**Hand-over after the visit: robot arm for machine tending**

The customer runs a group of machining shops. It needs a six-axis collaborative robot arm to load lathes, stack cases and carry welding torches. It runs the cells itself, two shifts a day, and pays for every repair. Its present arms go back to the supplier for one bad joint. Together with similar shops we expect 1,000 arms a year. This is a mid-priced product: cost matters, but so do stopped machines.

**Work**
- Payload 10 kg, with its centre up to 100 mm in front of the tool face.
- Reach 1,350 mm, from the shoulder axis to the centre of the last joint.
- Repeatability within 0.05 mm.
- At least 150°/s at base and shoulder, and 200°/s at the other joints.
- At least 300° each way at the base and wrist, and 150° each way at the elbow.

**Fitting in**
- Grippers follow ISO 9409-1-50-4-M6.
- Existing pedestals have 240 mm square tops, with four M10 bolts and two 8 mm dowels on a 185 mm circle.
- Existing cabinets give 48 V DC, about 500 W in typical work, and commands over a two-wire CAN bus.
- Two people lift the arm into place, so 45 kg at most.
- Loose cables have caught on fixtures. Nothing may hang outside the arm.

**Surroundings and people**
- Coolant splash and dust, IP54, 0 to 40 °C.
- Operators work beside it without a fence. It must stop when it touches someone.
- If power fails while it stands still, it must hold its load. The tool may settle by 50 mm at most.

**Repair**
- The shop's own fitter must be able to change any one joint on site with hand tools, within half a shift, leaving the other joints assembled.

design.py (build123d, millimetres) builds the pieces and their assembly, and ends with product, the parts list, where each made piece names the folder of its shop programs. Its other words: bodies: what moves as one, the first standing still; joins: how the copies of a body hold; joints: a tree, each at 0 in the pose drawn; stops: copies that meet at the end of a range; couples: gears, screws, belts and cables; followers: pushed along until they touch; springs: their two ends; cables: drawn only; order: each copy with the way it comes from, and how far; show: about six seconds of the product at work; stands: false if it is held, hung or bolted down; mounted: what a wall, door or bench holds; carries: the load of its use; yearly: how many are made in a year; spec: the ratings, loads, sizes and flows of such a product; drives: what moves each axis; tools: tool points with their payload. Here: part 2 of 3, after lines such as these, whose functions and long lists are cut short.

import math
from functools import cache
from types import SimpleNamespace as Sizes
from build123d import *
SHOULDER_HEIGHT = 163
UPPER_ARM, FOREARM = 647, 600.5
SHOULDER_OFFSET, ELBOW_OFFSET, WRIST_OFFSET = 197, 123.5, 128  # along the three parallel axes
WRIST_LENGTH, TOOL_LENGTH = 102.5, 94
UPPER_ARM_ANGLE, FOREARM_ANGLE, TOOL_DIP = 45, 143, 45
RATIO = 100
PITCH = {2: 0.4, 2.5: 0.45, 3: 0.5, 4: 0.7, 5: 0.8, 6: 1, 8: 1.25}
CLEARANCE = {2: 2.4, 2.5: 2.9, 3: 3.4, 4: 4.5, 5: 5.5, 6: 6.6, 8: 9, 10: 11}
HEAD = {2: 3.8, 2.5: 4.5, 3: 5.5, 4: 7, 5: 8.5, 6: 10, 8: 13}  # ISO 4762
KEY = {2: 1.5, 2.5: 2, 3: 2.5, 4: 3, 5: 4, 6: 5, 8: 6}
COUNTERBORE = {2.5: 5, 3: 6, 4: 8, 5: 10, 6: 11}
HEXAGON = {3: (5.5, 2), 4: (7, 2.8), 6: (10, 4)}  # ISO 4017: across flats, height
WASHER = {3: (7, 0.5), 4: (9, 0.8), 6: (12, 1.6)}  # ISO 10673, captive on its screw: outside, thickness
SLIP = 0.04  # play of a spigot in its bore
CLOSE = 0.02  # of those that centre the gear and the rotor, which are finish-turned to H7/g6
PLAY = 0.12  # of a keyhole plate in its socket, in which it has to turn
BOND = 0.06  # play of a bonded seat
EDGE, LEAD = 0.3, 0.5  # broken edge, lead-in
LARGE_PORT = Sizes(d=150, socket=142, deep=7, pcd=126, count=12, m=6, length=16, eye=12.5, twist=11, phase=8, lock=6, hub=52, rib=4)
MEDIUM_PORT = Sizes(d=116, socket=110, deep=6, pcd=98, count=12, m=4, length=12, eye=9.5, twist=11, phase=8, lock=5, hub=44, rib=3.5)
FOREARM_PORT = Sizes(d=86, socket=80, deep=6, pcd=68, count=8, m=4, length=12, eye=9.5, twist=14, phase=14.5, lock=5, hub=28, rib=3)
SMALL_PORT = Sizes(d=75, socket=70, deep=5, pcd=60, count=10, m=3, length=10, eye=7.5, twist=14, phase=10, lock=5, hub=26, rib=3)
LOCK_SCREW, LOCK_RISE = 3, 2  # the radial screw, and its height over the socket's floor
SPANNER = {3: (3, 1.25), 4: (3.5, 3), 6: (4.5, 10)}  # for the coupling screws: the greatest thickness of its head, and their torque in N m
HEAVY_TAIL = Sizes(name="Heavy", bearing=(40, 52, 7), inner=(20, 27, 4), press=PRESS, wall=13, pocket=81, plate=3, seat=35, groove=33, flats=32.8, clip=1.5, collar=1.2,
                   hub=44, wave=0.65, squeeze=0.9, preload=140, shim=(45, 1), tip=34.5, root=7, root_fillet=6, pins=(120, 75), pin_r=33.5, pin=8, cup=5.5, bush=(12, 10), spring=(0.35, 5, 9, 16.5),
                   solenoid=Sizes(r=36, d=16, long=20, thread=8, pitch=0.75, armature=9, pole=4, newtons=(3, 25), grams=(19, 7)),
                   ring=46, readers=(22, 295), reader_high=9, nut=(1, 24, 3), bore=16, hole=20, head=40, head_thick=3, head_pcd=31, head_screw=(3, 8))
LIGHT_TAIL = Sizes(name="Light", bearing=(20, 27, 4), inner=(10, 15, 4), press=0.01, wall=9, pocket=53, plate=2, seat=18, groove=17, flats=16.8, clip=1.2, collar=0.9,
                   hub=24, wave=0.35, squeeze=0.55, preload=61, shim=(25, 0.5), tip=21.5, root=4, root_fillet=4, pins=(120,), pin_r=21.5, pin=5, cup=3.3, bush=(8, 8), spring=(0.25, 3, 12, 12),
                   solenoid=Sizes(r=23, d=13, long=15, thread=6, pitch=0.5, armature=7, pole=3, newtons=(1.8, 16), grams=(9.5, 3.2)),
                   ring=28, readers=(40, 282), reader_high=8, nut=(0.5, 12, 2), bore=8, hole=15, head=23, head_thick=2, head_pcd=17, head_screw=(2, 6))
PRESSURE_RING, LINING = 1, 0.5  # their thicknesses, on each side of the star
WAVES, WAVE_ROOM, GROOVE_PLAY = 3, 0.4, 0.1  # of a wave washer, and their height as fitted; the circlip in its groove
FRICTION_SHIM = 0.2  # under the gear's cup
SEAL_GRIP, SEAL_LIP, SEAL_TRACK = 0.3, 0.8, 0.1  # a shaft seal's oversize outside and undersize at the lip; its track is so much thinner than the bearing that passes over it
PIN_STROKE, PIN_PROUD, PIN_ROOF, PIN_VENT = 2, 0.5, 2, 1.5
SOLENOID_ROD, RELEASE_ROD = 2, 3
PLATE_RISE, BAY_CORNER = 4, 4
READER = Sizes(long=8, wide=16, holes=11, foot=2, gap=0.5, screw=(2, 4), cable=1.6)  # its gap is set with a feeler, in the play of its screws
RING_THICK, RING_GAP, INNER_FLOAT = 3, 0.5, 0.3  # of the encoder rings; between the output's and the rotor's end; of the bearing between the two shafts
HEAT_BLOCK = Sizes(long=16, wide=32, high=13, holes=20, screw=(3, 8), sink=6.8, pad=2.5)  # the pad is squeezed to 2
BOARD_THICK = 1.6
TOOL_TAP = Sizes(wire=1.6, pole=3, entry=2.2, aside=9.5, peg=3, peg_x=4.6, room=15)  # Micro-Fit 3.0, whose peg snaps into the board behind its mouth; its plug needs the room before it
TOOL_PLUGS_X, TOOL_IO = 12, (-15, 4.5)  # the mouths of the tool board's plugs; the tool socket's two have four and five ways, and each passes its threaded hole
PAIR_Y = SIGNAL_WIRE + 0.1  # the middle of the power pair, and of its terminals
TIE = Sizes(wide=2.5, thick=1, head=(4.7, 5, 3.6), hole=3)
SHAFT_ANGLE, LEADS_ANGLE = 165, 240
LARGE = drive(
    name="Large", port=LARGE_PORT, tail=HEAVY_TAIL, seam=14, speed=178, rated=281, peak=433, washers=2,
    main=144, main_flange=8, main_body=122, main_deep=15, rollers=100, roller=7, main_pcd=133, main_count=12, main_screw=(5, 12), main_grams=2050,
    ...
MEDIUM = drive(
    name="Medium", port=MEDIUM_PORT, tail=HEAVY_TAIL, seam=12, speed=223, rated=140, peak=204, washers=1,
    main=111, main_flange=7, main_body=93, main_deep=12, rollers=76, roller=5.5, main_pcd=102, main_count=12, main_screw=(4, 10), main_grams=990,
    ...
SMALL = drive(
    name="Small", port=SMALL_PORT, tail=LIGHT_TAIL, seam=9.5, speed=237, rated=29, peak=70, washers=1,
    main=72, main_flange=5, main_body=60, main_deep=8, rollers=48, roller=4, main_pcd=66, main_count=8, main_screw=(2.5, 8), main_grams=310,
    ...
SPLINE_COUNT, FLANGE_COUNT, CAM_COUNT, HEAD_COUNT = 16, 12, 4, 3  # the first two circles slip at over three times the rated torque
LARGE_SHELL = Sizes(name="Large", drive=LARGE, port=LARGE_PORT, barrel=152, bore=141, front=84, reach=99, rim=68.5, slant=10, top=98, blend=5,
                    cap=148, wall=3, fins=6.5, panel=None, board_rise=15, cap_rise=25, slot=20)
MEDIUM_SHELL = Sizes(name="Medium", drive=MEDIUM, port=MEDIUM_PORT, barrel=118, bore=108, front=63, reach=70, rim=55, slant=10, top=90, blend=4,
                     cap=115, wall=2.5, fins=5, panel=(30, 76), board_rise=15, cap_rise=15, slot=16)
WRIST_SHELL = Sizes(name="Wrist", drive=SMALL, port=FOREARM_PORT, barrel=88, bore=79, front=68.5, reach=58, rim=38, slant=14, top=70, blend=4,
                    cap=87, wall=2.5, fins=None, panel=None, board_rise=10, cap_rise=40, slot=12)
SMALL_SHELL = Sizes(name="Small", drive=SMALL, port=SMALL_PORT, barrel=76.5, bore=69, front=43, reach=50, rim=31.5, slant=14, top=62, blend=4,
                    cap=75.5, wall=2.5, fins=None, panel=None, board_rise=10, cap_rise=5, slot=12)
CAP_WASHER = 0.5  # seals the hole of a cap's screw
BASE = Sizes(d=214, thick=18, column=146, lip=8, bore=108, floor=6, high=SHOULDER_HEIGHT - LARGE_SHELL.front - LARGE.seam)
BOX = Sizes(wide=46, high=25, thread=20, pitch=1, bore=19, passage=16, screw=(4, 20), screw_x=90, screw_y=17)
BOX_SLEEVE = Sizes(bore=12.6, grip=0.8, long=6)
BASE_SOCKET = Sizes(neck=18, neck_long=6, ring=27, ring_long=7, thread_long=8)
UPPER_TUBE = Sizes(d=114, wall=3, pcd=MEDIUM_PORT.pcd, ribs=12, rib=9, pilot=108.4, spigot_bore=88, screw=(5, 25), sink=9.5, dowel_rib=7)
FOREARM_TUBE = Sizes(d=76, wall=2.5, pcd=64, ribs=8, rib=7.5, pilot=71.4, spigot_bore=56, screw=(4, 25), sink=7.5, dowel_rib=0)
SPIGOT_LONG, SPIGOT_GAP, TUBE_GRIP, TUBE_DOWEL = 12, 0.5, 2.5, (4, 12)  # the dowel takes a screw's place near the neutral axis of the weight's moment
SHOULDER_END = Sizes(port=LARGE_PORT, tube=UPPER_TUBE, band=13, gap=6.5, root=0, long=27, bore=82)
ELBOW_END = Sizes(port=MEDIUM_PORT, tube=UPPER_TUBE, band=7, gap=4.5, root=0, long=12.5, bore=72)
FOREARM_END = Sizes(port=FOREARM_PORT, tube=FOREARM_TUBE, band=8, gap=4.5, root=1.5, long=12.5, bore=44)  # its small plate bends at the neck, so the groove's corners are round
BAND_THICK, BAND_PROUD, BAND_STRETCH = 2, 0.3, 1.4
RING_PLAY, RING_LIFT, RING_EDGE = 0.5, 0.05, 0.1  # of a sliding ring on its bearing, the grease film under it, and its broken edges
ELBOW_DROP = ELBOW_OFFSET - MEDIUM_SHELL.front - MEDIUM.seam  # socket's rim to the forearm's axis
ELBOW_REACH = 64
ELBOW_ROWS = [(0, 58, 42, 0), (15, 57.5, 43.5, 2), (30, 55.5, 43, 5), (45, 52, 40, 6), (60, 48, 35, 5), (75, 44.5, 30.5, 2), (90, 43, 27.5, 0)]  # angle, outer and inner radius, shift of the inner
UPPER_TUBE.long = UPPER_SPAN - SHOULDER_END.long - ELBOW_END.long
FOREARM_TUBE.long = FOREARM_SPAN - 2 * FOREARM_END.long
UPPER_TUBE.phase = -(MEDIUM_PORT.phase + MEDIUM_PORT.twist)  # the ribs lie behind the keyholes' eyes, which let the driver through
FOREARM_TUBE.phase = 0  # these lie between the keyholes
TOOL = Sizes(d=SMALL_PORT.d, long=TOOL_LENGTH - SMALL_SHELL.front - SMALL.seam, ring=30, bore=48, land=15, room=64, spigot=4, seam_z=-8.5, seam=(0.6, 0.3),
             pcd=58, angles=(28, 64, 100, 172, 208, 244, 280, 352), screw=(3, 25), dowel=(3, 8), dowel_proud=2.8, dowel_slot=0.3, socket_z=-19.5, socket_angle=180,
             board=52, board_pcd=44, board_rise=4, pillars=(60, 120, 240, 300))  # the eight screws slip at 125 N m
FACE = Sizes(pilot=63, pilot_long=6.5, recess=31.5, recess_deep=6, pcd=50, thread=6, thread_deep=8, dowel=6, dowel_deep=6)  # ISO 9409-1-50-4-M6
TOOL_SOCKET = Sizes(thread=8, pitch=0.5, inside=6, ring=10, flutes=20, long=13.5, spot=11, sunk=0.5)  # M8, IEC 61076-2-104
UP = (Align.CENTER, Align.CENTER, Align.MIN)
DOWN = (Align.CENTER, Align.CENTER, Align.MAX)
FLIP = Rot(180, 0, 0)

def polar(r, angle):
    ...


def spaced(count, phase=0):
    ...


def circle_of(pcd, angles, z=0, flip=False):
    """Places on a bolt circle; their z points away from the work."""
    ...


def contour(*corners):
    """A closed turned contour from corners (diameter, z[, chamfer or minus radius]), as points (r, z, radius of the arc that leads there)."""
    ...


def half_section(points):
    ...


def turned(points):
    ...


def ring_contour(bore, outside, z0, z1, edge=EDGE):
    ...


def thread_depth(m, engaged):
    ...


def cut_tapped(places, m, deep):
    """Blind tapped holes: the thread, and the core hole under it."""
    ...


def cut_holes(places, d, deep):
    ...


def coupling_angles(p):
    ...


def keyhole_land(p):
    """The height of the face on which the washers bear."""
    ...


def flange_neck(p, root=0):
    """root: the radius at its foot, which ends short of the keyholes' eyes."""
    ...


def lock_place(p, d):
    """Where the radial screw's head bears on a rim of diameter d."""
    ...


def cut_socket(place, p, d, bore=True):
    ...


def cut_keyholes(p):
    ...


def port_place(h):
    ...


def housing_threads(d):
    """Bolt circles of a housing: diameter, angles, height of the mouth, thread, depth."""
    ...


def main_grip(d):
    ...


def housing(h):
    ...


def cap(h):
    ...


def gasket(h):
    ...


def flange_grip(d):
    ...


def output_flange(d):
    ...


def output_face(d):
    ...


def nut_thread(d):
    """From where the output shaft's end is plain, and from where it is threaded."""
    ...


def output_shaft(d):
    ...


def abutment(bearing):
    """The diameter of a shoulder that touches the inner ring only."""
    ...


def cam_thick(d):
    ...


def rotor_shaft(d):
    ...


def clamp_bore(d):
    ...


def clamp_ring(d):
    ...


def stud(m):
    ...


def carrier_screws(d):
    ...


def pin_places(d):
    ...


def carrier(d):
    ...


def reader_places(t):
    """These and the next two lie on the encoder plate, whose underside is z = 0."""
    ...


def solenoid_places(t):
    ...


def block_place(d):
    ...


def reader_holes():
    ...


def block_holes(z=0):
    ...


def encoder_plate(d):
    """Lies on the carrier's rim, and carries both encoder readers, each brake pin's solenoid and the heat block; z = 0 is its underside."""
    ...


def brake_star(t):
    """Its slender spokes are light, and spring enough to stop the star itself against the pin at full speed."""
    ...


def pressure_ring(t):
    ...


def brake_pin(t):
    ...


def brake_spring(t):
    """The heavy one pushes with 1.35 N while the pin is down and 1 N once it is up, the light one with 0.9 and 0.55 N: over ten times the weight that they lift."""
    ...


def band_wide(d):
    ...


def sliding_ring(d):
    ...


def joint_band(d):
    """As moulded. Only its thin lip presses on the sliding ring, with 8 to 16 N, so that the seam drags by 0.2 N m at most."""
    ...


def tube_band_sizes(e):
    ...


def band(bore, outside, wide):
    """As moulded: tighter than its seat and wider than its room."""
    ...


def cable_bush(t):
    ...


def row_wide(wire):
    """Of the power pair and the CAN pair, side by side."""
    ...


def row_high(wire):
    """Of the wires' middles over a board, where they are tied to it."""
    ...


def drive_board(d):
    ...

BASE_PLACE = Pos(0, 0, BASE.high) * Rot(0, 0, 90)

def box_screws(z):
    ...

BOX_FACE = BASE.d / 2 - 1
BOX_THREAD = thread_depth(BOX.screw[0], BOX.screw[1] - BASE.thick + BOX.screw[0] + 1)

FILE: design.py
def make_connector_box():
    """z = 0 on the base's flange."""
    with BuildPart() as part:
        with BuildSketch():
            with Locations((BOX_FACE / 2, 0)):
                RectangleRounded(BOX_FACE, BOX.wide, 4)
            Circle(BASE.column / 2 + 0.3, mode=Mode.SUBTRACT)
        extrude(amount=BOX.high)
        mouth = [Pos(BOX_FACE, 0, BOX.high / 2) * Rot(0, 90, 0)]
        cut_holes(mouth, BOX.bore, BOX_FACE)
        cut_holes(mouth, BOX.thread, BASE_SOCKET.thread_long + 2)
        cut_tapped(box_screws(0), BOX.screw[0], BOX_THREAD)
    return part.part


def make_box_sleeve():
    """Seals the wires' way from the box into the column; z = 0 on the column"""
    s = BOX_SLEEVE
    with BuildPart() as part:
        revolve(half_section(contour((s.bore, -s.long), (BOX.passage + s.grip, -s.long, 1), (BOX.passage + s.grip, 0), (BOX.bore + s.grip, 0), (BOX.bore + s.grip, s.long, 1), (s.bore, s.long))), Axis.Z)
    return part.part


# ================================================================ tubes and their flanges
def tube_section(t):
    """An extruded tube with screw ribs along its inside"""
    with BuildSketch() as section:
        Circle(t.d / 2)
        Circle(t.d / 2 - t.wall, mode=Mode.SUBTRACT)
        with PolarLocations(t.pcd / 2, t.ribs, t.phase):
            Circle(t.rib / 2)
            Rectangle((t.d - t.pcd - t.wall) / 2, t.rib, align=(Align.MIN, Align.CENTER))
    return section.sketch


def tube_thread(t):
    return thread_depth(t.screw[0], t.screw[1] - TUBE_GRIP - SPIGOT_LONG - SPIGOT_GAP)


def rib_angles(t, hand=1):
    """Those of the screws and that of the dowel. hand: -1 as seen from the tube's far end."""
    screws = [hand * angle for angle in spaced(t.ribs, t.phase)]
    dowel = screws.pop(t.dowel_rib)
    return screws, [dowel]


def rib_ends(t, angles):
    deep = SPIGOT_LONG + SPIGOT_GAP
    return circle_of(t.pcd, angles, t.long - deep) + circle_of(t.pcd, angles, deep, flip=True)


def tube(t):
    """Each end is bored out to the bare wall, in which a flange's spigot is bonded all round."""
    screws, dowel = rib_angles(t)
    with BuildPart() as part:
        extrude(tube_section(t), t.long)
        cut_holes([FLIP, Pos(0, 0, t.long)], t.pilot, SPIGOT_LONG + SPIGOT_GAP)
        cut_tapped(rib_ends(t, screws), t.screw[0], tube_thread(t))
        cut_holes(rib_ends(t, dowel), TUBE_DOWEL[0], TUBE_DOWEL[1] / 2 + 1)
    return part.part


def tube_flange_contour(e, grooved=True):
    """Keyhole plate, spanner groove, the band's seat, collar and spigot."""
    p, t = e.port, e.tube
    seat, spigot, land, neck = p.d - 2 * BAND_THICK, t.pilot - 2 * BOND, keyhole_land(p), flange_neck(p, e.root)
    groove = [(p.socket - PLAY, land), (neck, land, -e.root), (neck, e.gap, -e.root), (seat, e.gap)] if grooved else [(p.socket - PLAY, e.gap - 1), (seat, e.gap - 1)]
    flare = [(p.d, e.band + 2.5, -1), (t.d + 4, e.band + 6.5, -8), (t.d, e.long)] if p is LARGE_PORT else [(p.d, e.long, min(3, (p.d - t.d) / 2 - 0.2))]
    return contour((e.bore, -p.deep, 1), (p.socket - PLAY, -p.deep, LEAD), *groove, (seat, e.band), (p.d, e.band, EDGE), *flare,
                   (spigot, e.long), (spigot, e.long + SPIGOT_LONG, LEAD), (t.spigot_bore, e.long + SPIGOT_LONG, LEAD), (t.spigot_bore, e.long), (e.bore, e.long - 4))


def flange_angles(e):
    return rib_angles(e.tube, -1 if e is ELBOW_END else 1)


def flange_dowel(e):
    return circle_of(e.tube.pcd, flange_angles(e)[1], e.long + SPIGOT_LONG)


def tube_flange(e):
    t = e.tube
    with BuildPart() as part:
        revolve(half_section(tube_flange_contour(e)), Axis.Z)
        cut_keyholes(e.port)
        screws = circle_of(t.pcd, flange_angles(e)[0], -e.port.deep, flip=True)
        cut_holes(screws, CLEARANCE[t.screw[0]], e.port.deep + e.long + SPIGOT_LONG)
        cut_holes(screws, t.sink, e.port.deep + e.long - TUBE_GRIP)
        cut_holes(flange_dowel(e), TUBE_DOWEL[0], TUBE_DOWEL[1] / 2)
    return part.part


# ================================================================ elbow (z = 0 at the rim of the socket on the elbow joint, the forearm along -x)
ELBOW_PORT = Location(Plane((-ELBOW_REACH, 0, -ELBOW_DROP), x_dir=(0, 0, -1), z_dir=(-1, 0, 0)))
ELBOW_COLLAR = 3


def elbow_loft(column, stock=0):
    """The bend, through circles on planes that fan out from its inner corner, with a straight collar at each end."""
    corner_x, corner_z = ELBOW_COLLAR - ELBOW_REACH, -ELBOW_COLLAR
    circles = []
    for row in ELBOW_ROWS:
        share = math.sin(math.radians(row[0])) ** 2
        arm = row[1] + (ELBOW_REACH - ELBOW_COLLAR - ELBOW_ROWS[0][1]) * (1 - share) + (ELBOW_DROP - ELBOW_COLLAR - ELBOW_ROWS[-1][1]) * share
        out = Vector(polar(1, row[0])[0], 0, -polar(1, row[0])[1])
        shift, seam = (0, -out) if column == 1 else (row[3], out)
        with BuildSketch(Plane(Vector(corner_x, 0, corner_z) + out * (arm + shift), x_dir=seam, z_dir=out.cross(Vector(0, 1, 0)))) as section:
            Circle(row[column])
        circles.append(section.sketch)
    with BuildPart() as bend:
        loft(circles)
        extrude(circles[0], ELBOW_COLLAR + stock, dir=(0, 0, 1))
        extrude(circles[-1], ELBOW_COLLAR + stock, dir=(-1, 0, 0))
    return bend.part


def make_elbow():
    with BuildPart() as part:
        add(elbow_loft(1))
        add(elbow_loft(2, 1), mode=Mode.SUBTRACT)
        cut_socket(Pos(), MEDIUM_PORT, MEDIUM_PORT.d)
        cut_socket(ELBOW_PORT, FOREARM_PORT, FOREARM_PORT.d)
    return part.part


# ================================================================ tool end (z = 0 at the socket's rim, the tool face below)
def tool_seam():
    """The fine groove round the tool ring: the diameter of its floor, and the heights of its walls."""
    return TOOL.d - 2 * TOOL.seam[1], TOOL.seam_z - TOOL.seam[0], TOOL.seam_z


def tool_ring_contour(grooved=True):
    t, p, (floor, low, high) = TOOL, SMALL_PORT, tool_seam()
    seam = [(t.d, low), (floor, low), (floor, high), (t.d, high)] if grooved else []
    return contour((t.room, -t.ring, LEAD), (t.d, -t.ring, EDGE), *seam, (t.d, 0, EDGE), (p.socket, 0, LEAD), (p.socket, -p.deep), (t.bore, -p.deep, LEAD), (t.bore, -t.land, LEAD), (t.room, -t.land))


TOOL_SEAT = -SMALL_PORT.deep - TOOL.screw[0] - 0.3
TOOL_THREAD = thread_depth(TOOL.screw[0], TOOL.screw[1] - (TOOL_SEAT + TOOL.ring - TOOL.spigot) - 0.3)
TOOL_DOWEL_PLACE = Pos((TOOL.d + TOOL.room) / 4, 0, -TOOL.ring)  # clocks the tool face to the joint
TOOL_SOCKET_PLACE = Rot(0, 0, TOOL.socket_angle) * Pos(TOOL.d / 2 - TOOL_SOCKET.sunk, 0, TOOL.socket_z) * Rot(0, 90, 0)


def make_tool_ring():
    t, m = TOOL, TOOL.screw[0]
    with BuildPart() as part:
        revolve(half_section(tool_ring_contour()), Axis.Z)
        cut_socket(Pos(), SMALL_PORT, t.d, bore=False)
        screws = circle_of(t.pcd, t.angles, -SMALL_PORT.deep)
        cut_holes(screws, CLEARANCE[m], t.land)
        cut_holes(screws, COUNTERBORE[m], m + 0.3)
        cut_holes([TOOL_DOWEL_PLACE * FLIP], t.dowel[0], t.dowel[1] - t.dowel_proud)
        cut_holes([TOOL_SOCKET_PLACE], TOOL_SOCKET.thread, t.d / 6)
        cut_holes([TOOL_SOCKET_PLACE * Pos(0, 0, TOOL_SOCKET.sunk)], TOOL_SOCKET.spot, TOOL_SOCKET.sunk)  # a flat for the socket's seal
    return part.part


def tool_flange_contour():
    t, f = TOOL, FACE
    return contour((0, f.recess_deep - t.long), (f.recess, f.recess_deep - t.long), (f.recess, -t.long, LEAD), (f.pilot - 0.02, -t.long, LEAD), (f.pilot - 0.02, f.pilot_long - t.long),
                   (t.d, f.pilot_long - t.long, 2), (t.d, -t.ring, EDGE), (t.room - SLIP, -t.ring), (t.room - SLIP, t.spigot - t.ring, LEAD), (0, t.spigot - t.ring))


def make_tool_flange():
    t, f = TOOL, FACE
    with BuildPart() as part:
        revolve(half_section(tool_flange_contour()), Axis.Z)
        cut_tapped(circle_of(f.pcd, spaced(4, 45), -t.long, flip=True), f.thread, f.thread_deep)
        cut_holes(circle_of(f.pcd, [t.socket_angle], -t.long, flip=True), f.dowel, f.dowel_deep)
        cut_tapped(circle_of(t.pcd, t.angles, t.spigot - t.ring), t.screw[0], TOOL_THREAD)
        with BuildSketch(TOOL_DOWEL_PLACE):  # the spigot centres the flange, so the dowel has a radial slot and only clocks it
            SlotCenterToCenter(t.dowel_slot, t.dowel[0] + SLIP)
        extrude(amount=-t.dowel_proud - 0.2, mode=Mode.SUBTRACT)
        cut_tapped(circle_of(t.board_pcd, t.pillars, t.spigot - t.ring), 2.5, thread_depth(2.5, stud(2.5)))
    return part.part


def make_tool_board():
    with BuildPart() as part:
        Cylinder(TOOL.board / 2, BOARD_THICK, align=UP)
        cut_holes(circle_of(TOOL.board_pcd, TOOL.pillars, BOARD_THICK), 2.7, BOARD_THICK)
        cut_holes([Pos(TOOL_PLUGS_X + TOOL_TAP.peg_x, PAIR_Y, BOARD_THICK)], TOOL_TAP.peg, BOARD_THICK)
    return part.part


# ================================================================ bought parts
def socket_screw(m, length):
    with BuildPart() as part:
        revolve(half_section(contour((0, -length), (m, -length, 0.1 * m), (m, 0), (HEAD[m], 0), (HEAD[m], m, 0.1 * m), (0, m))), Axis.Z)
        with BuildSketch(Plane.XY.offset(m)):
            RegularPolygon(KEY[m] / 2, 6, major_radius=False)
        extrude(amount=-0.55 * m, mode=Mode.SUBTRACT)
    return part.part


def coupling_screw(m, length):
    """With its captive washer."""
    outside, thick = WASHER[m]
    with BuildPart() as part:
        revolve(half_section(contour((0, -length), (m, -length, 0.1 * m), (m, -thick), (outside, -thick), (outside, 0), (0, 0))), Axis.Z)
        with BuildSketch():
            RegularPolygon(HEXAGON[m][0] / 2, 6, major_radius=False)
        extrude(amount=HEXAGON[m][1])
    return part.part


def countersunk_screw(m, length):
    with BuildPart() as part:
        revolve(half_section(contour((0, -length), (m, -length, 0.1 * m), (m, -0.62 * m), (2.24 * m, 0), (0, 0))), Axis.Z)
        with BuildSketch():
            RegularPolygon(KEY[m - 0.5] / 2, 6, major_radius=False)
        extrude(amount=-0.4 * m, mode=Mode.SUBTRACT)
    return part.part


def dowel_pin(d, long):
    return turned(contour((0, 0), (d, 0, 0.1 * d), (d, long, 0.1 * d), (0, long)))


def pillar_bore(m, long):
    return min(long - 0.5, stud(m) + 1)


def pillar(m, long):
    with BuildPart() as part:
        with BuildSketch():
            RegularPolygon({2.5: 5, 3: 5.5, 4: 7}[m] / 2, 6, major_radius=False)
        extrude(amount=long)
        Cylinder(m / 2, stud(m), align=DOWN)
        cut_holes([Pos(0, 0, long)], m, pillar_bore(m, long))
    return part.part


def bearing_outer(size):
    bore, outside, wide = size
    mid, ball = (bore + outside) / 2, 0.25 * (outside - bore)
    return turned(contour((mid + 0.6 * ball, 0), (outside, 0, 0.2), (outside, wide, 0.2), (mid + 0.6 * ball, wide), (mid + 0.6 * ball, wide / 2 + ball / 3),
                          (mid + ball + 0.1, wide / 2), (mid + 0.6 * ball, wide / 2 - ball / 3)))


def bearing_inner(size):
    """With its balls and seals, as one ridge."""
    bore, outside, wide = size
    mid, ball = (bore + outside) / 2, 0.25 * (outside - bore)
    land, seal = mid - 0.6 * ball, mid + 0.6 * ball - 0.1
    return turned(contour((bore, 0, 0.2), (land, 0), (land, 0.3), (seal, 0.3), (seal, wide / 2 - ball / 3), (mid + ball, wide / 2), (seal, wide / 2 + ball / 3),
                          (seal, wide - 0.3), (land, wide - 0.3), (land, wide), (bore, wide, 0.2)))


def shaft_seal(size):
    """With its lip unstretched. Its open side, at z = 0, looks toward the gear's grease."""
    bore, outside, wide = size
    t = 0.15 * (outside - bore)
    return turned(contour((outside + SEAL_GRIP, 0), (outside + SEAL_GRIP, wide, LEAD), (bore + t, wide), (bore - SEAL_LIP, 0.3 * wide), (bore + t / 2, 0.15 * wide), (bore + 2 * t, 0.15 * wide),
                          (bore + 2.5 * t, 0.7 * wide), (outside - 2 * t, 0.7 * wide), (outside - 2 * t, 0)))


def main_screws(d):
    pcd, angles, *_ = housing_threads(d)[0]
    return circle_of(pcd, angles, -main_grip(d), flip=True)


def main_outer_ring(d):
    mid, track, bore = (d.main_deep - d.main_flange) / 2, 0.707 * d.roller, d.rollers + 0.5
    with BuildPart() as part:
        revolve(half_section(contour((bore, -d.main_flange), (d.main, -d.main_flange, EDGE), (d.main, 0), (d.main_body - SLIP, 0), (d.main_body - SLIP, d.main_deep, LEAD),
                                     (bore, d.main_deep), (bore, mid + track), (bore + 2 * track, mid), (bore, mid - track))), Axis.Z)
        cut_holes(main_screws(d), CLEARANCE[d.main_screw[0]], main_grip(d))
        with Locations(*main_screws(d)):
            Cylinder(HEAD[d.main_screw[0]] / 2 + 0.15, d.main_flange, align=UP, mode=Mode.SUBTRACT)
    return part.part


def inner_ring_holes(d):
    """Its two circles of tapped holes: places, thread, depth."""
    return ((circle_of(d.flange_pcd, spaced(FLANGE_COUNT), -d.main_flange - 0.5, flip=True), d.flange_screw[0], d.flange_screw[1] - flange_grip(d) + 1.5),
            (circle_of(d.cup_pcd, spaced(d.cup_count), d.cup_z - FRICTION_SHIM), d.cup_screw[0], d.cup_screw[1] - d.boss_thick - d.clamp + 1.5))


def main_inner_ring(d):
    """With its rollers, as one ridge. A bearing works makes the main bearings to the joint's drawing."""
    mid, track, rim, face = (d.main_deep - d.main_flange) / 2, 0.707 * d.roller, d.rollers - 0.5, -d.main_flange - 0.5
    with BuildPart() as part:
        revolve(half_section(contour((d.cup_bore, face + 2), (d.nose, face + 2), (d.nose, face, EDGE), (rim, face, EDGE), (rim, mid - track), (d.rollers, mid - track),
                                     (d.rollers + 2 * track, mid), (d.rollers, mid + track), (rim, mid + track), (rim, d.main_deep), (d.boss + SLIP, d.main_deep, EDGE),
                                     (d.boss + SLIP, d.cup_z - FRICTION_SHIM), (d.cup_bore, d.cup_z - FRICTION_SHIM))), Axis.Z)
        for places, m, deep in inner_ring_holes(d):
            cut_holes(places, m, deep)
    return part.part


def friction_shim(d):
    with BuildPart() as part:
        Cylinder(d.boss / 2 - 0.2, FRICTION_SHIM, align=DOWN)
        Hole(clamp_bore(d) / 2)
        cut_holes(circle_of(d.cup_pcd, spaced(d.cup_count)), CLEARANCE[d.cup_screw[0]], FRICTION_SHIM)
    return part.part


def flat_washer(bore, outside, thick):
    with BuildPart() as part:
        Cylinder(outside / 2, thick, align=UP)
        Hole(bore / 2)
    return part.part


def sealing_washer(m):
    return flat_washer(m + 0.1, COUNTERBORE[m], CAP_WASHER)


def spline_screws(d):
    pcd, angles, *_ = housing_threads(d)[1]
    return circle_of(pcd, angles, d.spline_z, flip=True)


def circular_spline(d):
    """The fine teeth are drawn as smooth faces."""
    with BuildPart() as part:
        revolve(half_section(ring_contour(1.002 * d.teeth_d, d.spline - CLOSE, d.spline_z, d.wall_z, LEAD)), Axis.Z)
        cut_holes(spline_screws(d), CLEARANCE[d.spline_screw[0]], d.spline_wide)
    return part.part


def flexspline(d):
    """That of the hollow, high-torque series, whose boss has larger screws and, in size 25, a wider bore than the plain one."""
    teeth, t, low, top = 0.993 * d.teeth_d, 0.012 * d.teeth_d, d.cup_z + 2, d.wall_z - 0.5
    with BuildPart() as part:
        revolve(half_section(contour((d.cup_bore, d.cup_z), (d.boss, d.cup_z, EDGE), (d.boss, low), (teeth - t, low, -3 * t), (teeth - t, d.spline_z - t), (teeth, d.spline_z), (teeth, top),
                                     (teeth - 3 * t, top), (teeth - 3 * t, low + t, -2 * t), (d.boss, low + t), (d.boss, d.cup_z + d.boss_thick), (d.cup_bore, d.cup_z + d.boss_thick))), Axis.Z)
        cut_holes(circle_of(d.cup_pcd, spaced(d.cup_count), d.cup_z + d.boss_thick), CLEARANCE[d.cup_screw[0]], d.boss_thick)
    return part.part


def cam_screws(d):
    return circle_of(d.cam_pcd, spaced(CAM_COUNT), d.spline_z, flip=True)


def wave_generator(d):
    """The cam in its thin ball bearing, with a spigot for the rotor shaft's bore; its ellipse of a few tenths isn't drawn."""
    low, top, ball, mid = d.spline_z, d.spline_z + cam_thick(d), 0.07 * d.teeth_d, 0.82 * d.teeth_d
    bore = d.tail.inner[0] + 1.4
    with BuildPart() as part:
        revolve(half_section(contour((bore, low), (mid - 0.8 * ball, low), (mid - 0.8 * ball, low + ball / 2), (mid + 0.8 * ball, low + ball / 2), (mid + 0.8 * ball, low),
                                     (0.95 * d.teeth_d, low, EDGE), (0.95 * d.teeth_d, top), (d.hollow - CLOSE, top), (d.hollow - CLOSE, top + 2, EDGE), (bore, top + 2))), Axis.Z)
        cut_holes(cam_screws(d), CLEARANCE[d.cam_screw[0]], cam_thick(d))
    return part.part


def stator_stack(d):
    with BuildPart() as part:
        revolve(half_section(contour((d.air_d, d.stack_z), (d.motor, d.stack_z, EDGE), (d.motor, d.stack_z + d.stack, EDGE), (d.air_d, d.stack_z + d.stack))), Axis.Z)
        with Locations((0, 0, d.stack_z)):
            with PolarLocations(d.air_d / 2, d.slots):
                Box(2.4, 1.2, d.stack, align=UP, mode=Mode.SUBTRACT)
    return part.part


def leads_z(d):
    return d.stack_z + d.stack + d.overhang - 0.5


def stator_windings(d):
    """Both end windings, and the tab from which the three leads leave."""
    inner, outer, top = d.air_d + 2.6, d.motor - 2 * d.rim, d.stack_z + d.stack
    with BuildPart() as part:
        revolve(half_section(contour((inner, d.stack_z), (inner, d.stack_z - d.overhang, 1), (outer, d.stack_z - d.overhang, 1), (outer, d.stack_z))), Axis.Z)
        revolve(half_section(contour((inner, top), (outer, top), (outer, top + d.overhang, 1), (inner, top + d.overhang, 1))), Axis.Z)
        with Locations(Rot(0, 0, LEADS_ANGLE) * Pos(d.leads_r, 0, leads_z(d))):
            Box(d.lead + 1, d.notch - 3.5, 2, align=DOWN)
            Box(d.leads_r - outer / 2 + 1.5, 3, 2, align=(Align.MAX, Align.CENTER, Align.MAX))
    return part.part


def magnet_ring(d):
    outer = d.air_d - 1.2
    with BuildPart() as part:
        revolve(half_section(ring_contour(d.magnet_bore, outer, d.stack_z - 2, d.stack_z + d.stack + 2)), Axis.Z)
        with Locations((0, 0, d.stack_z - 2)):
            with PolarLocations(outer / 2, d.poles):
                Box((outer - d.magnet_bore) / 2, 0.5, d.stack + 4, align=UP, mode=Mode.SUBTRACT)
    return part.part


def wave_washer(t):
    """At its free height."""
    wave = (WAVE_ROOM + t.squeeze) / 2
    rims = [Edge.make_spline([(*polar(d / 2, a), wave + polar(wave, WAVES * a)[0]) for a in spaced(36)], periodic=True) for d in (t.seat + 0.4, t.hub)]
    with BuildPart() as part:
        extrude(Face.make_surface_from_curves(*rims), amount=t.wave, dir=(0, 0, 1))
    return part.part


def circlip(t):
    """DIN 471, in its groove."""
    inner, wide, lug = t.groove / 2, 0.09 * t.seat + 0.8, 0.1 * t.seat + 2.1
    with BuildPart() as part:
        with BuildSketch():
            with Locations((0, 0.2 * wide)):
                Circle(inner + 0.8 * wide)
            with Locations((0, -0.6 * inner)):
                Rectangle(11.6, inner, align=(Align.CENTER, Align.MAX))
            Circle(inner + lug, mode=Mode.INTERSECT)
            Circle(inner, mode=Mode.SUBTRACT)
            Rectangle(3.6, 3 * inner, align=(Align.CENTER, Align.MAX), mode=Mode.SUBTRACT)
            with Locations(*[(x, -math.sqrt((inner + lug / 2) ** 2 - x**2)) for x in (-3.8, 3.8)]):
                Circle(1, mode=Mode.SUBTRACT)
        extrude(amount=t.clip)
    return part.part


def lining(t):
    return flat_washer(t.seat + 0.4, t.hub, LINING)


def pin_bush(t):
    """DIN 179; z = 0 is its top."""
    return turned(ring_contour(t.pin, t.bush[0], -t.bush[1], 0))


def output_encoder_ring(t):
    """Its hub stands on the inner ring of the bearing between the two shafts."""
    bore, hub, top = t.inner[0] + SLIP, abutment(t.inner), RING_GAP + RING_THICK
    return turned(contour((bore, 0), (hub, 0), (hub, RING_GAP), (t.ring, RING_GAP, EDGE), (t.ring, top, EDGE), (bore, top, EDGE)))


def ring_nut(t):
    _, flats, high = t.nut
    with BuildPart() as part:
        with BuildSketch():
            RegularPolygon(flats / 2, 6, major_radius=False)
            Circle(t.inner[0] / 2, mode=Mode.SUBTRACT)
        extrude(amount=high)
    return part.part


def make_gap_pad():
    """At its free thickness."""
    with BuildPart() as part:
        Box(HEAT_BLOCK.long, HEAT_BLOCK.wide, HEAT_BLOCK.pad, align=UP)
    return part.part


def cable_tie(wire):
    """Drawn shut round the wires and the board's web between two holes; z = 0 on the board."""
    wide, top = row_wide(wire), row_high(wire) + wire / 2
    with BuildPart() as part:
        with BuildSketch(Plane.YZ):
            with Locations((0, (top - BOARD_THICK) / 2)):
                RectangleRounded(wide + 2 * TIE.thick, top + BOARD_THICK + 2 * TIE.thick, TIE.thick)
                Rectangle(wide, top + BOARD_THICK, mode=Mode.SUBTRACT)
        extrude(amount=TIE.wide / 2, both=True)
        with Locations((0, 0, top)):
            Box(*TIE.head, align=UP)
    return part.part


def encoder_reader(high):
    """Its sensing face lies on x = 0."""
    with BuildPart() as part:
        Box(READER.long, READER.wide, READER.foot, align=(Align.MIN, Align.CENTER, Align.MIN))
        Box(2.5, READER.wide / 2, high, align=(Align.MIN, Align.CENTER, Align.MIN))
        cut_holes([Pos(0, 0, READER.foot) * hole for hole in reader_holes()], CLEARANCE[READER.screw[0]], READER.foot)
    return part.part


def solenoid_body(t):
    """z = 0 on the plate, into which its nose is screwed."""
    s, front, rear = t.solenoid, SOLENOID_ROD + 0.1, RELEASE_ROD + 0.1
    return turned(contour((front, -t.plate), (s.thread, -t.plate), (s.thread, 0), (s.d, 0), (s.d, s.long, LEAD), (rear, s.long), (rear, s.long - 1),
                          (s.armature + 0.1, s.long - 1), (s.armature + 0.1, s.pole), (front, s.pole)))


def solenoid_plunger(t):
    """Drawn in, with its front rod on the brake pin. A finger on the rear one of each solenoid frees the brake without power."""
    s, tip, top = t.solenoid, PIN_PROUD - PLATE_RISE - t.plate, t.solenoid.long - 1 - PIN_STROKE
    return turned(contour((0, tip), (SOLENOID_ROD, tip), (SOLENOID_ROD, s.pole), (s.armature, s.pole), (s.armature, top, EDGE), (RELEASE_ROD, top),
                          (RELEASE_ROD, s.long + 1, EDGE), (0, s.long + 1)))


def make_base_socket():
    """z = 0 on the box; two power pins, earth and the CAN pair stand inside a knurled ring."""
    s, top = BASE_SOCKET, BASE_SOCKET.neck_long + BASE_SOCKET.ring_long
    with BuildPart() as part:
        revolve(half_section(contour((0, -s.thread_long), (BOX.thread, -s.thread_long, LEAD), (BOX.thread, 0), (BOX.thread + 3, 0), (BOX.thread + 3, 1.5), (s.neck, 1.5), (s.neck, s.neck_long),
                                     (s.ring, s.neck_long, 1), (s.ring, top, 1), (s.neck - 2, top, LEAD), (s.neck - 2, 2), (0, 2))), Axis.Z)
        with Locations((0, 0, s.neck_long)):
            with PolarLocations(s.ring / 2 + 0.4, 18):
                Cylinder(1, s.ring_long, align=UP, mode=Mode.SUBTRACT)
        with Locations((0, 0, 2)):
            with PolarLocations(4.5, 5):
                Cylinder(1.2, 8, align=UP)
    return part.part


def make_tool_socket():
    """z = 0 on the tool ring; eight pins stand inside a knurled ring."""
    s = TOOL_SOCKET
    with BuildPart() as part:
        revolve(half_section(contour((0, -s.inside), (s.thread, -s.inside, EDGE), (s.thread, 0), (s.ring, 0), (s.ring, 2), (s.thread, 2), (s.thread, 4), (s.ring, 4, LEAD),
                                     (s.ring, s.long, LEAD), (6.5, s.long), (6.5, 6), (0, 6))), Axis.Z)
        with Locations((0, 0, 4)):
            with PolarLocations(s.ring / 2 + 0.2, s.flutes):
                Cylinder(0.5, s.long - 4, align=UP, mode=Mode.SUBTRACT)
        with Locations((0, 0, 6)):
            Cylinder(0.3, 5, align=UP)
            with PolarLocations(2, 7):
                Cylinder(0.3, 5, align=UP)
    return part.part


# ================================================================ the made pieces, by size
def make_large_housing():
    return housing(LARGE_SHELL)


def make_large_cap():
    return cap(LARGE_SHELL)


def make_large_cap_gasket():
    return gasket(LARGE_SHELL)


def make_medium_housing():
    return housing(MEDIUM_SHELL)


def make_medium_cap():
    return cap(MEDIUM_SHELL)


def make_medium_cap_gasket():
    return gasket(MEDIUM_SHELL)


def make_wrist_housing():
    return housing(WRIST_SHELL)


def make_wrist_cap():
    return cap(WRIST_SHELL)


def make_wrist_cap_gasket():
    return gasket(WRIST_SHELL)


def make_small_housing():
    return housing(SMALL_SHELL)


def make_small_cap():
    return cap(SMALL_SHELL)


def make_small_cap_gasket():
    return gasket(SMALL_SHELL)


def make_large_output_flange():
    return output_flange(LARGE)


def make_large_output_shaft():
    return output_shaft(LARGE)

def make_large_rotor_shaft():
    return rotor_shaft(LARGE)


def make_large_clamp_ring():
    return clamp_ring(LARGE)


def make_large_carrier():
    return carrier(LARGE)


def make_large_encoder_plate():
    return encoder_plate(LARGE)


def make_large_sliding_ring():
    return sliding_ring(LARGE)


def make_large_drive_board():
    return drive_board(LARGE)


def make_large_joint_band():
    return joint_band(LARGE)


def make_medium_output_flange():
    return output_flange(MEDIUM)


def make_medium_output_shaft():
    return output_shaft(MEDIUM)


def make_medium_rotor_shaft():
    return rotor_shaft(MEDIUM)


def make_medium_clamp_ring():
    return clamp_ring(MEDIUM)


def make_medium_carrier():
    return carrier(MEDIUM)


def make_medium_encoder_plate():
    return encoder_plate(MEDIUM)


def make_medium_sliding_ring():
    return sliding_ring(MEDIUM)


def make_medium_drive_board():
    return drive_board(MEDIUM)


def make_medium_joint_band():
    return joint_band(MEDIUM)


def make_small_output_flange():
    return output_flange(SMALL)


def make_small_output_shaft():
    return output_shaft(SMALL)


def make_small_rotor_shaft():
    return rotor_shaft(SMALL)


def make_small_clamp_ring():
    return clamp_ring(SMALL)


def make_small_carrier():
    return carrier(SMALL)


def make_small_encoder_plate():
    return encoder_plate(SMALL)


def make_small_sliding_ring():
    return sliding_ring(SMALL)


def make_small_drive_board():
    return drive_board(SMALL)


def make_small_joint_band():
    return joint_band(SMALL)


def make_heavy_brake_star():
    return brake_star(HEAVY_TAIL)


def make_heavy_pressure_ring():
    return pressure_ring(HEAVY_TAIL)


def make_heavy_brake_pin():
    return brake_pin(HEAVY_TAIL)


def make_heavy_brake_spring():
    return brake_spring(HEAVY_TAIL)


def make_heavy_cable_bush():
    return cable_bush(HEAVY_TAIL)


def make_light_brake_star():
    return brake_star(LIGHT_TAIL)


def make_light_pressure_ring():
    return pressure_ring(LIGHT_TAIL)


def make_light_brake_pin():
    return brake_pin(LIGHT_TAIL)


def make_light_brake_spring():
    return brake_spring(LIGHT_TAIL)


def make_light_cable_bush():
    return cable_bush(LIGHT_TAIL)


def make_shoulder_flange():
    return tube_flange(SHOULDER_END)


def make_shoulder_band():
    return band(*tube_band_sizes(SHOULDER_END))


def make_elbow_flange():
    return tube_flange(ELBOW_END)


def make_elbow_band():
    return band(*tube_band_sizes(ELBOW_END))


def make_forearm_flange():
    return tube_flange(FOREARM_END)


def make_forearm_band():
    return band(*tube_band_sizes(FOREARM_END))


def make_upper_arm_tube():
    return tube(UPPER_TUBE)


def make_forearm_tube():
    return tube(FOREARM_TUBE)


# ================================================================ where the joints lie
def frame(origin, toward_cap, toward_port):
    return Location(Plane(origin, x_dir=toward_port, z_dir=toward_cap))


def module_frame(h, centre, toward_cap, toward_port):
    """A housing whose port's axis meets the joint's at centre."""
    return frame(centre - toward_cap * h.front, toward_cap, toward_port)


X, Y, Z = Vector(1, 0, 0), Vector(0, 1, 0), Vector(0, 0, 1)
UPPER_WAY, FORE_WAY = (Vector(polar(1, a)[0], 0, polar(1, a)[1]) for a in (UPPER_ARM_ANGLE, FOREARM_ANGLE))
TOOL_WAY = Vector(0, *polar(-1, TOOL_DIP))
SHOULDER = Z * SHOULDER_HEIGHT - Y * SHOULDER_OFFSET
ELBOW = SHOULDER + UPPER_WAY * UPPER_ARM
WRIST_1 = ELBOW + Y * ELBOW_OFFSET + FORE_WAY * FOREARM
WRIST_2 = WRIST_1 - Y * WRIST_OFFSET
WRIST_3 = WRIST_2 - X * WRIST_LENGTH
TOOL_POINT = WRIST_3 + TOOL_WAY * TOOL_LENGTH

SHELLS = [LARGE_SHELL, LARGE_SHELL, MEDIUM_SHELL, WRIST_SHELL, SMALL_SHELL, SMALL_SHELL]
MODULES = [module_frame(h, *where) for h, where in zip(SHELLS, [
    (Z * SHOULDER_HEIGHT, Z, -Y), (SHOULDER, -Y, UPPER_WAY), (ELBOW, -Y, -UPPER_WAY), (WRIST_1, Y, -FORE_WAY), (WRIST_2, X, Y), (WRIST_3, -TOOL_WAY, X)])]
PORTS = [at * port_place(h) for at, h in zip(MODULES, SHELLS)]
ELBOW_PLACE = frame(ELBOW + Y * (ELBOW_OFFSET - ELBOW_DROP), -Y, -FORE_WAY)
TOOL_PLACE = frame(TOOL_POINT - TOOL_WAY * TOOL.long, -TOOL_WAY, X)
OUTPUT_SOCKETS = [BASE_PLACE, PORTS[0], ELBOW_PLACE, PORTS[4], PORTS[5], TOOL_PLACE]  # what each joint's output flange is coupled to
FOREARM_PLACE = ELBOW_PLACE * ELBOW_PORT

# ================================================================ the copies: their places, bodies, joins and order
LINKS = ["base", "shoulder", "upper arm", "forearm", "wrist 1", "wrist 2", "tool"]
HOUSING_LINKS = [LINKS[k] for k in (1, 2, 2, 3, 4, 5)]  # J1 and J2 stand on their outputs and turn their own housings
OUTPUT_LINKS = [LINKS[k] for k in (0, 1, 3, 4, 5, 6)]
ORANGE, BLACK = "#f8962b paint", "#29292b anodised aluminium"
PLACES, PIECES, BODIES = {}, {}, {link: [] for link in LINKS}
JOINS, JOINTS, COUPLES, DRIVES, STOPS, FOLLOWERS, SPRINGS, CABLES = [], [], [], [], [], [], [], []
SEAMS = {}


def point(place, *local):
    return [round(v, 3) for v in (place * Pos(*local)).position]


def way(place, *local):
    return [round(v, 5) for v in (place * Pos(*local)).position - place.position]


def made(name, material, finish, **more):
    PIECES[name] = {"folder": name.lower().replace(" ", "_"), "material": material, "finish": finish, **more}
    return name


def bought(name, sold_as, material, finish, grams, **more):
    PIECES[name] = {"bought": sold_as, "material": material, "finish": finish, "grams": round(grams, 1), **more}
    return name


def threads(places, m, deep, male=False, pitch=None):
    return [{"male": male, "d": m, "pitch": pitch or PITCH[m], "from": point(at, 0, 0, 0), "to": point(at, 0, 0, -deep)} for at in places]


def screw(m, length, standard="ISO4762"):
    name = f"{'Screw' if standard == 'ISO4762' else 'Countersunk screw'} M{m}x{length}"
    PIECES[name] = {"bought": f"{standard} M{m}x{length}", "finish": "blackened steel"}
    return name


def dowel(d, long):
    PIECES[f"Dowel {d}x{long}"] = {"bought": f"ISO2338 {d}x{long}", "finish": "ground steel"}
    return f"Dowel {d}x{long}"


def standoff(m, long):
    return bought(f"Pillar M{m}x{long}", f"male-female hexagon standoff M{m} x {long} + {stud(m):g}, steel", "steel", "nickel", 0.02 * m * m * (long + 2),
                  threads=threads([Pos()], m, stud(m), male=True) + threads([Pos(0, 0, long)], m, pillar_bore(m, long)))


def put(piece, body, *places):
    """Adds copies of a piece to a body, and gives their names."""
    there = PLACES.setdefault(piece, [])
    names = [f"{piece}-{len(there) + k + 1}" for k in range(len(places))]
    there += places
    BODIES.setdefault(body, []).extend(names)
    return names


def step(names, place, side, travel):
    """The copies come along the z of place, from that side."""
    return {"put": names, "from": way(place, 0, 0, side), "travel": travel}


def drive_in(piece, body, places, travel):
    return step(put(piece, body, *places), places[0], 1, travel)


def join(a, b, how):
    JOINS.append([a[0], b[0], how])


def ball_bearing(size, place, outer_body, inner_body):
    name, sizes = "Bearing {}x{}x{}".format(*size), "{} x {} x {}".format(*size)
    grams = 0.0022 * (size[1] ** 2 - size[0] ** 2) * size[2]
    return [put(bought(f"{name} {ring} ring", f"sealed thin section ball bearing {sizes}", "bearing steel", "ground steel", grams), body, place)
            for ring, body in (("outer", outer_body), ("inner", inner_body))]


def seam_at(socket):
    """The copies at a coupling: its screws, its band and, if it turns, its sliding ring with the move that opens it."""
    return SEAMS.setdefault(tuple(point(socket, 0, 0, 0)), Sizes(screws=[], band=[], ring_back={}))


def coupling_screws(p, socket, body):
    """They stand a turn loose until the seam is coupled."""
    size = f"M{p.m}x{p.length}"
    name = bought(f"Coupling screw {size}", f"hexagon head screw with captive plain washer, ISO 10644 {size}, class 10.9", "steel", "blackened steel", 0.0062 * p.m**2 * (p.length + 3 * p.m),
                  threads=threads([Pos(0, 0, keyhole_land(p))], p.m, p.length + keyhole_land(p), male=True))
    standing = drive_in(name, body, [socket * at for at in circle_of(p.pcd, coupling_angles(p))], p.length + 5)
    seam_at(socket).screws = standing["put"]
    return standing


def couple_on(group, p, socket, body, side, d=None):
    """The screw heads enter the eyes, a twist seats them, and the radial screw clocks the seam. A spanner then tightens them from the side, with the sliding ring
    pushed back. Only after that is the ring slid shut, and the band stretched into the room that it leaves. side: 1 if the keyhole plate is what moves."""
    seam, (thick, torque) = seam_at(socket), SPANNER[p.m]
    twist = {**step([f"@{group}"], socket, side, 40), "turn": {"at": point(socket, 0, 0, 0), "axis": way(socket, 0, 0, 1), "angle": -side * p.twist}}
    lock = {**drive_in(screw(LOCK_SCREW, p.lock), body, [socket * lock_place(p, d or p.d)], 10), "aside": seam.ring_back}
    tighten = {"put": [], "tighten": seam.screws, "newton_metres": torque, "tool": f"open-ended torque spanner {HEXAGON[p.m][0]} with short jaws, {thick} thick at most",
               "from": way(socket, 1, 0, 0), "travel": p.d / 2, "aside": seam.ring_back}
    return [twist, lock, tighten, {"put": seam.band, "in_place": "opened"}]


def motor_steps(k, housing_copy):
    """Seal, bearings, stator, rotor and carrier of joint k."""
    d, at, fixed, rotor = SHELLS[k].drive, MODULES[k], HOUSING_LINKS[k], f"J{k + 1} rotor"
    motor = f"frameless torque motor {d.motor} x {d.stack}, bore {d.magnet_bore}, {d.torque} N m, 48 V, winding for {d.rpm} rpm, {d.amps[0]} A"
    seal = put(bought(f"{d.name} shaft seal", "rotary shaft seal {} x {} x {}, fkm".format(*d.seal), "rubber FKM", "black rubber", 0.0018 * (d.seal[1] ** 2 - d.seal[0] ** 2) * d.seal[2]),
               fixed, at * Pos(0, 0, d.wall_z))
    front = ball_bearing(d.bearing, at * Pos(0, 0, d.bearing_z), fixed, rotor)
    rear = ball_bearing(d.tail.bearing, at * Pos(0, 0, d.tail_z), fixed, rotor)
    stack = put(bought(f"{d.name} stator", motor, "laminated silicon steel", "steel", d.motor_grams[0]), fixed, at)
    windings = put(bought(f"{d.name} windings", motor, "copper, potted", "copper", d.motor_grams[1]), fixed, at)
    magnets = put(bought(f"{d.name} magnet ring", motor, "steel ring with neodymium magnets", "nickel", d.motor_grams[2]), rotor, at)
    shaft = put(made(f"{d.name} rotor shaft", "alloy steel 42CrMo4", "blackened steel"), rotor, at)
    bell = put(made(f"{d.name} carrier", "aluminium 6061-T6", "aluminium"), fixed, at)
    bush = put(bought(f"{d.tail.name} pin bush", "hardened bush DIN 179 {} x {} x {}".format(d.tail.pin, *d.tail.bush), "hardened steel", "ground steel",
                      0.0062 * (d.tail.bush[0] ** 2 - d.tail.pin**2) * d.tail.bush[1]), fixed, *(at * place for place in pin_places(d)))
    for pair in ((seal, housing_copy), (front[1], shaft), (rear[1], shaft)):
        join(*pair, "press")
    # Warm aluminium would let go of a pressed outer ring or bush, so these are slid in with retaining compound.
    for pair in ((front[0], housing_copy), (rear[0], bell), *(([one], bell) for one in bush), (stack, housing_copy), (magnets, shaft)):
        join(*pair, "glue")
    long = SHELLS[k].front + SHELLS[k].top
    steps = [step(seal, at, -1, d.wall_z + 15), step(stack + windings, at, 1, long),
             {"group": rotor, "steps": [{"put": shaft}, step(front[0] + front[1], at, -1, 30), step(magnets, at, 1, long), step(rear[0] + rear[1], at, 1, 40)]},
             step([f"@{rotor}"], at, 1, long), {"group": f"J{k + 1} carrier", "steps": [{"put": bell}, step(bush, at, 1, 20)]}, step([f"@J{k + 1} carrier"], at, 1, long),
             drive_in(screw(*d.carrier_screw), fixed, [at * p for p in carrier_screws(d)], long)]
    return steps, stack, magnets, shaft


def gear_steps(k):
    """Strain wave set, main bearing, seam rings, output flange and output shaft of joint k."""
    d, at, fixed, output, rotor = SHELLS[k].drive, MODULES[k], HOUSING_LINKS[k], OUTPUT_LINKS[k], f"J{k + 1} rotor"
    t, socket, p = d.tail, OUTPUT_SOCKETS[k], d.port
    out = socket * Pos(0, 0, d.seam)
    gear = f"strain wave reducer, hollow cup component set {d.gear}, high torque, {RATIO} to 1, {d.peak} N m peak"
    main = f"flanged crossed roller bearing {d.cup_bore} x {d.main} x {d.main_flange + d.main_deep}, bolted, with lip seal"
    spline = put(bought(f"{d.name} circular spline", gear, "cast iron", "grey steel", d.gear_grams[0]), fixed, at)
    cup = put(bought(f"{d.name} flexspline", gear, "alloy steel", "bright steel", d.gear_grams[1]), output, out)
    cam = put(bought(f"{d.name} wave generator", gear, "bearing steel", "bright steel", d.gear_grams[2]), rotor, at)
    outer = put(bought(f"{d.name} main bearing outer ring", main, "bearing steel", "blackened steel", 0.42 * d.main_grams), fixed, at)
    inner = put(bought(f"{d.name} main bearing inner ring", main, "bearing steel", "ground steel", 0.58 * d.main_grams,
                       threads=[entry for holes in inner_ring_holes(d) for entry in threads(*holes)]), output, out)
    # Bare, the cup's small bolt circle would slip near the peak torque; the shim trebles its friction.
    shim = put(bought(f"{d.name} friction shim", f"diamond-coated friction shim for strain wave cup {d.gear}", "spring steel", "nickel", d.boss**2 / 1500), output, out * Pos(0, 0, d.cup_z))
    clamp = put(made(f"{d.name} clamp ring", "steel C45", "blackened steel"), output, out * Pos(0, 0, d.cup_z + d.boss_thick))
    rubber = put(made(f"{d.name} joint band", "rubber NBR", "black rubber"), fixed, at * FLIP)
    slider = put(made(f"{d.name} sliding ring", "acetal (POM)", "black plastic"), fixed, at * Pos(0, 0, RING_LIFT - d.seam))
    flange = put(made(f"{d.name} output flange", "aluminium 6061-T6", BLACK), output, socket)
    nut = threads([Pos(0, 0, d.end_z)], t.inner[0], d.end_z - nut_thread(d)[1], True, t.nut[0])
    shaft = put(made(f"{d.name} output shaft", "steel C45", "blackened steel", threads=nut), output, out)
    bush = put(made(f"{t.name} cable bush", "TPE", "white plastic"), output, out * Pos(0, 0, output_face(d)) * FLIP)
    join(bush, shaft, "press")
    join(rubber, outer, "press")
    seam_at(socket).band, seam_at(socket).ring_back = rubber, {slider[0]: way(socket, 0, 0, band_wide(d))}
    COUPLES.append({"follows": rotor, "drive": f"J{k + 1}", "ratio": RATIO if k < 2 else -RATIO, "between": [cam[0], cup[0]], "unit": True})
    deep, name = d.wall_z + 30, f"J{k + 1} cup"
    steps = [step(spline, at, -1, deep), drive_in(screw(*d.spline_screw), fixed, [at * s for s in spline_screws(d)], deep),
             step(cam, at, -1, deep), drive_in(screw(*d.cam_screw), rotor, [at * s for s in cam_screws(d)], deep),
             {"group": name, "steps": [{"put": outer + inner}, step(shim, at, 1, 20), step(cup, at, 1, 20), step(clamp, at, 1, deep),
                                       drive_in(screw(*d.cup_screw), output, [out * s for s in circle_of(d.cup_pcd, spaced(d.cup_count), d.cup_z + d.boss_thick + d.clamp)], deep)]},
             step([f"@{name}"], at, -1, deep), drive_in(screw(*d.main_screw), fixed, [at * s for s in main_screws(d)], 25),
             step(slider, at, -1, 20), step(flange, at, -1, 20),
             drive_in(screw(*d.flange_screw), output, [socket * s for s in circle_of(d.flange_pcd, spaced(FLANGE_COUNT), d.flange_screw[0] + 0.3 - p.deep, flip=True)], 30),
             step(shaft, at, -1, d.end_z + 30), drive_in(screw(*t.head_screw), output, [out * s for s in circle_of(t.head_pcd, spaced(HEAD_COUNT), output_face(d), flip=True)], 15),
             step(bush, at, -1, 10)]
    return steps, shaft


def clutch_steps(k, rotor_shaft_copy, clear):
    """The brake star of joint k between its linings, and the rotor's encoder ring, which the wave washers hold against the circlip."""
    d, at, rotor, slip = SHELLS[k].drive, MODULES[k], f"J{k + 1} rotor", f"J{k + 1} brake star"
    t, level = d.tail, lambda z: at * Pos(0, 0, z)
    grams = lambda outside, thick: thick * (outside**2 - t.seat**2) / 165
    sides = level(d.clutch_z), level(d.washer_z) * FLIP
    rings = put(made(f"{t.name} pressure ring", "spring steel", "blackened steel"), rotor, *sides)
    linings = put(bought(f"{t.name} friction lining", f"resin-bonded friction lining {t.seat + 0.4} x {t.hub} x {LINING}, dry, friction 0.35", "phenolic laminate", "brown plastic", grams(t.hub, LINING) / 4),
                  rotor, *(side * Pos(0, 0, PRESSURE_RING) for side in sides))
    star = put(made(f"{t.name} brake star", "spring steel", "blackened steel"), slip, level(d.star_z))
    washers = put(bought(f"{t.name} wave washer", f"wave spring washer {t.seat} x {t.hub} x {t.wave}, {t.preload} N", "spring steel", "bright steel", grams(t.hub, t.wave), flexible=True),
                  rotor, *(level(d.washer_z - t.squeeze / 2 + n * t.wave) for n in range(d.washers)))
    shim = put(bought(f"{t.name} shim ring", "shim ring DIN 988 {} x {} x {}".format(t.seat, *t.shim), "spring steel", "bright steel", grams(*t.shim)), rotor, level(d.shim_z))
    ring = put(bought(f"{t.name} rotor encoder ring", encoder_names(t)[0], "steel with a magnetic rim", "dark grey plastic", grams(t.ring, 2.5)), rotor, level(d.ring_z))
    clip = put(bought(f"{t.name} circlip", f"shaft circlip DIN 471 {t.seat} x {t.clip}", "spring steel", "blackened spring steel", t.seat**2 / 300, flexible=True), rotor, level(d.clip_z))
    join(clip, rotor_shaft_copy, "snap")
    # The star is a slip clutch. Its shim is chosen so that it measures 3.9, 1.9 and 0.45 N m in the three sizes: 390, 190 and 45 N m at the joint, under the gears' repeated peaks
    # and half as much again as the level, loaded arm asks. With the gear's own friction a catch at speed stays a third under the momentary limits.
    JOINTS.append({"name": slip, "type": "hinge", "on": rotor, "moves": slip, "at": point(at, 0, 0, d.star_z), "axis": way(at, 0, 0, 1), "holds_by": linings[1:] + star})
    discs = []
    for name, side, steel, facing in zip(("lower", "upper"), sides, rings, linings):
        join([facing], [steel], "glue")
        discs.append([{"group": f"J{k + 1} {name} disc", "steps": [{"put": [steel]}, step([facing], side, 1, 10)]}, step([f"@J{k + 1} {name} disc"], at, 1, clear)])
    return [*discs[0], step(star, at, 1, clear), *discs[1], *(step([one], at, 1, clear) for one in washers + shim + ring + clip)]


def encoder_names(t):
    return (f"magnetic encoder ring and reader {t.ring}, bore {t.seat} with two flats, incremental, 5 V, 3.3 V signals",
            f"magnetic encoder ring and reader {t.ring}, bore {t.inner[0]}, absolute 19 bit with battery-free turn counter, 5 V, 3.3 V signals")


def brakes(k):
    """The bodies of each solenoid's plunger and its pin in joint k."""
    return [(f"J{k + 1} {nth}solenoid", f"J{k + 1} {nth}brake pin") for nth in ("", "second ")[:len(SHELLS[k].drive.tail.pins)]]


def plate_group(k, pins):
    """The encoder plate of joint k, with solenoids, readers and heat block."""
    d, fixed = SHELLS[k].drive, HOUSING_LINKS[k]
    t, s, at = d.tail, d.tail.solenoid, MODULES[k] * Pos(0, 0, d.plate_z)
    # Its holding current, 40 % of the first pulse, leaves 4 N (light: 2.5 N) on the seated plunger: three times the spring's push, and twice with a hot coil.
    solenoid = "tubular push solenoid {} x {} with rear rod, 12 V, 9 W to pull in and 1.5 W to hold, stroke {}, {} N rising to {} N at 9 W".format(s.d, s.long, PIN_STROKE, *s.newtons)
    plate = put(made(f"{d.name} encoder plate", "aluminium 5052-H32", "aluminium"), fixed, at)
    coils = put(bought(f"{t.name} solenoid", solenoid, "zinc steel", "zinc steel", s.grams[0], threads=threads([Pos()], s.thread, t.plate, True, s.pitch)), fixed,
                *(at * place for place in solenoid_places(t)))
    plungers = [put(bought(f"{t.name} solenoid plunger", solenoid, "nickel-plated steel", "steel", s.grams[1]), magnet, at * place)[0]
                for (magnet, _), place in zip(brakes(k), solenoid_places(t))]
    readers = [put(bought(f"{t.name} {what} encoder reader", sold_as, "potted circuit board", "black plastic", 1), fixed, at * place)[0]
               for what, sold_as, place in zip(("rotor", "output"), encoder_names(t), reader_places(t))]
    # With the current on, the plunger holds the pin down; without it, the spring lifts both, and the pin stands between the star's spokes.
    for (magnet, brake), above, below, coil, plunger, pin in zip(brakes(k), solenoid_places(t), pin_places(d), coils, plungers, pins):
        for body, place in ((magnet, at * above), (brake, MODULES[k] * below)):
            JOINTS.append({"name": body, "type": "slide", "on": fixed, "moves": body, "at": point(place, 0, 0, 0), "axis": way(at, 0, 0, 1), "range": [0, PIN_STROKE]})
        FOLLOWERS.append({"joint": brake, "between": [pin, plunger], "toward": 1})
        STOPS.extend([{"joint": magnet, "at": end, "between": [plunger, coil]} for end in (0, PIN_STROKE)])
    steps = [{"put": plate}, step(coils + plungers, at, 1, 15), step(readers, at, 1, 15),
             drive_in(screw(*READER.screw), fixed, [at * place * Pos(0, 0, READER.foot) * hole for place in reader_places(t) for hole in reader_holes()], 15)]
    if d.cooled:
        b, place = HEAT_BLOCK, at * block_place(d)
        block = put(made("Heat block", "aluminium 6061-T6", "aluminium"), fixed, place)
        pad = put(bought("Gap pad", f"self-adhesive thermal gap pad {b.long} x {b.wide} x {b.pad}, insulating, 6 W/m K", "silicone", "grey rubber", 4), fixed, place * Pos(0, 0, b.high))
        join(pad, block, "glue")
        steps += [step(block, at, 1, 15), drive_in(screw(*b.screw, "ISO10642"), fixed, [place * hole for hole in block_holes(0.04 - t.plate)], 15), step(pad, at, 1, 15)]
    return {"group": f"J{k + 1} encoder plate", "steps": steps}
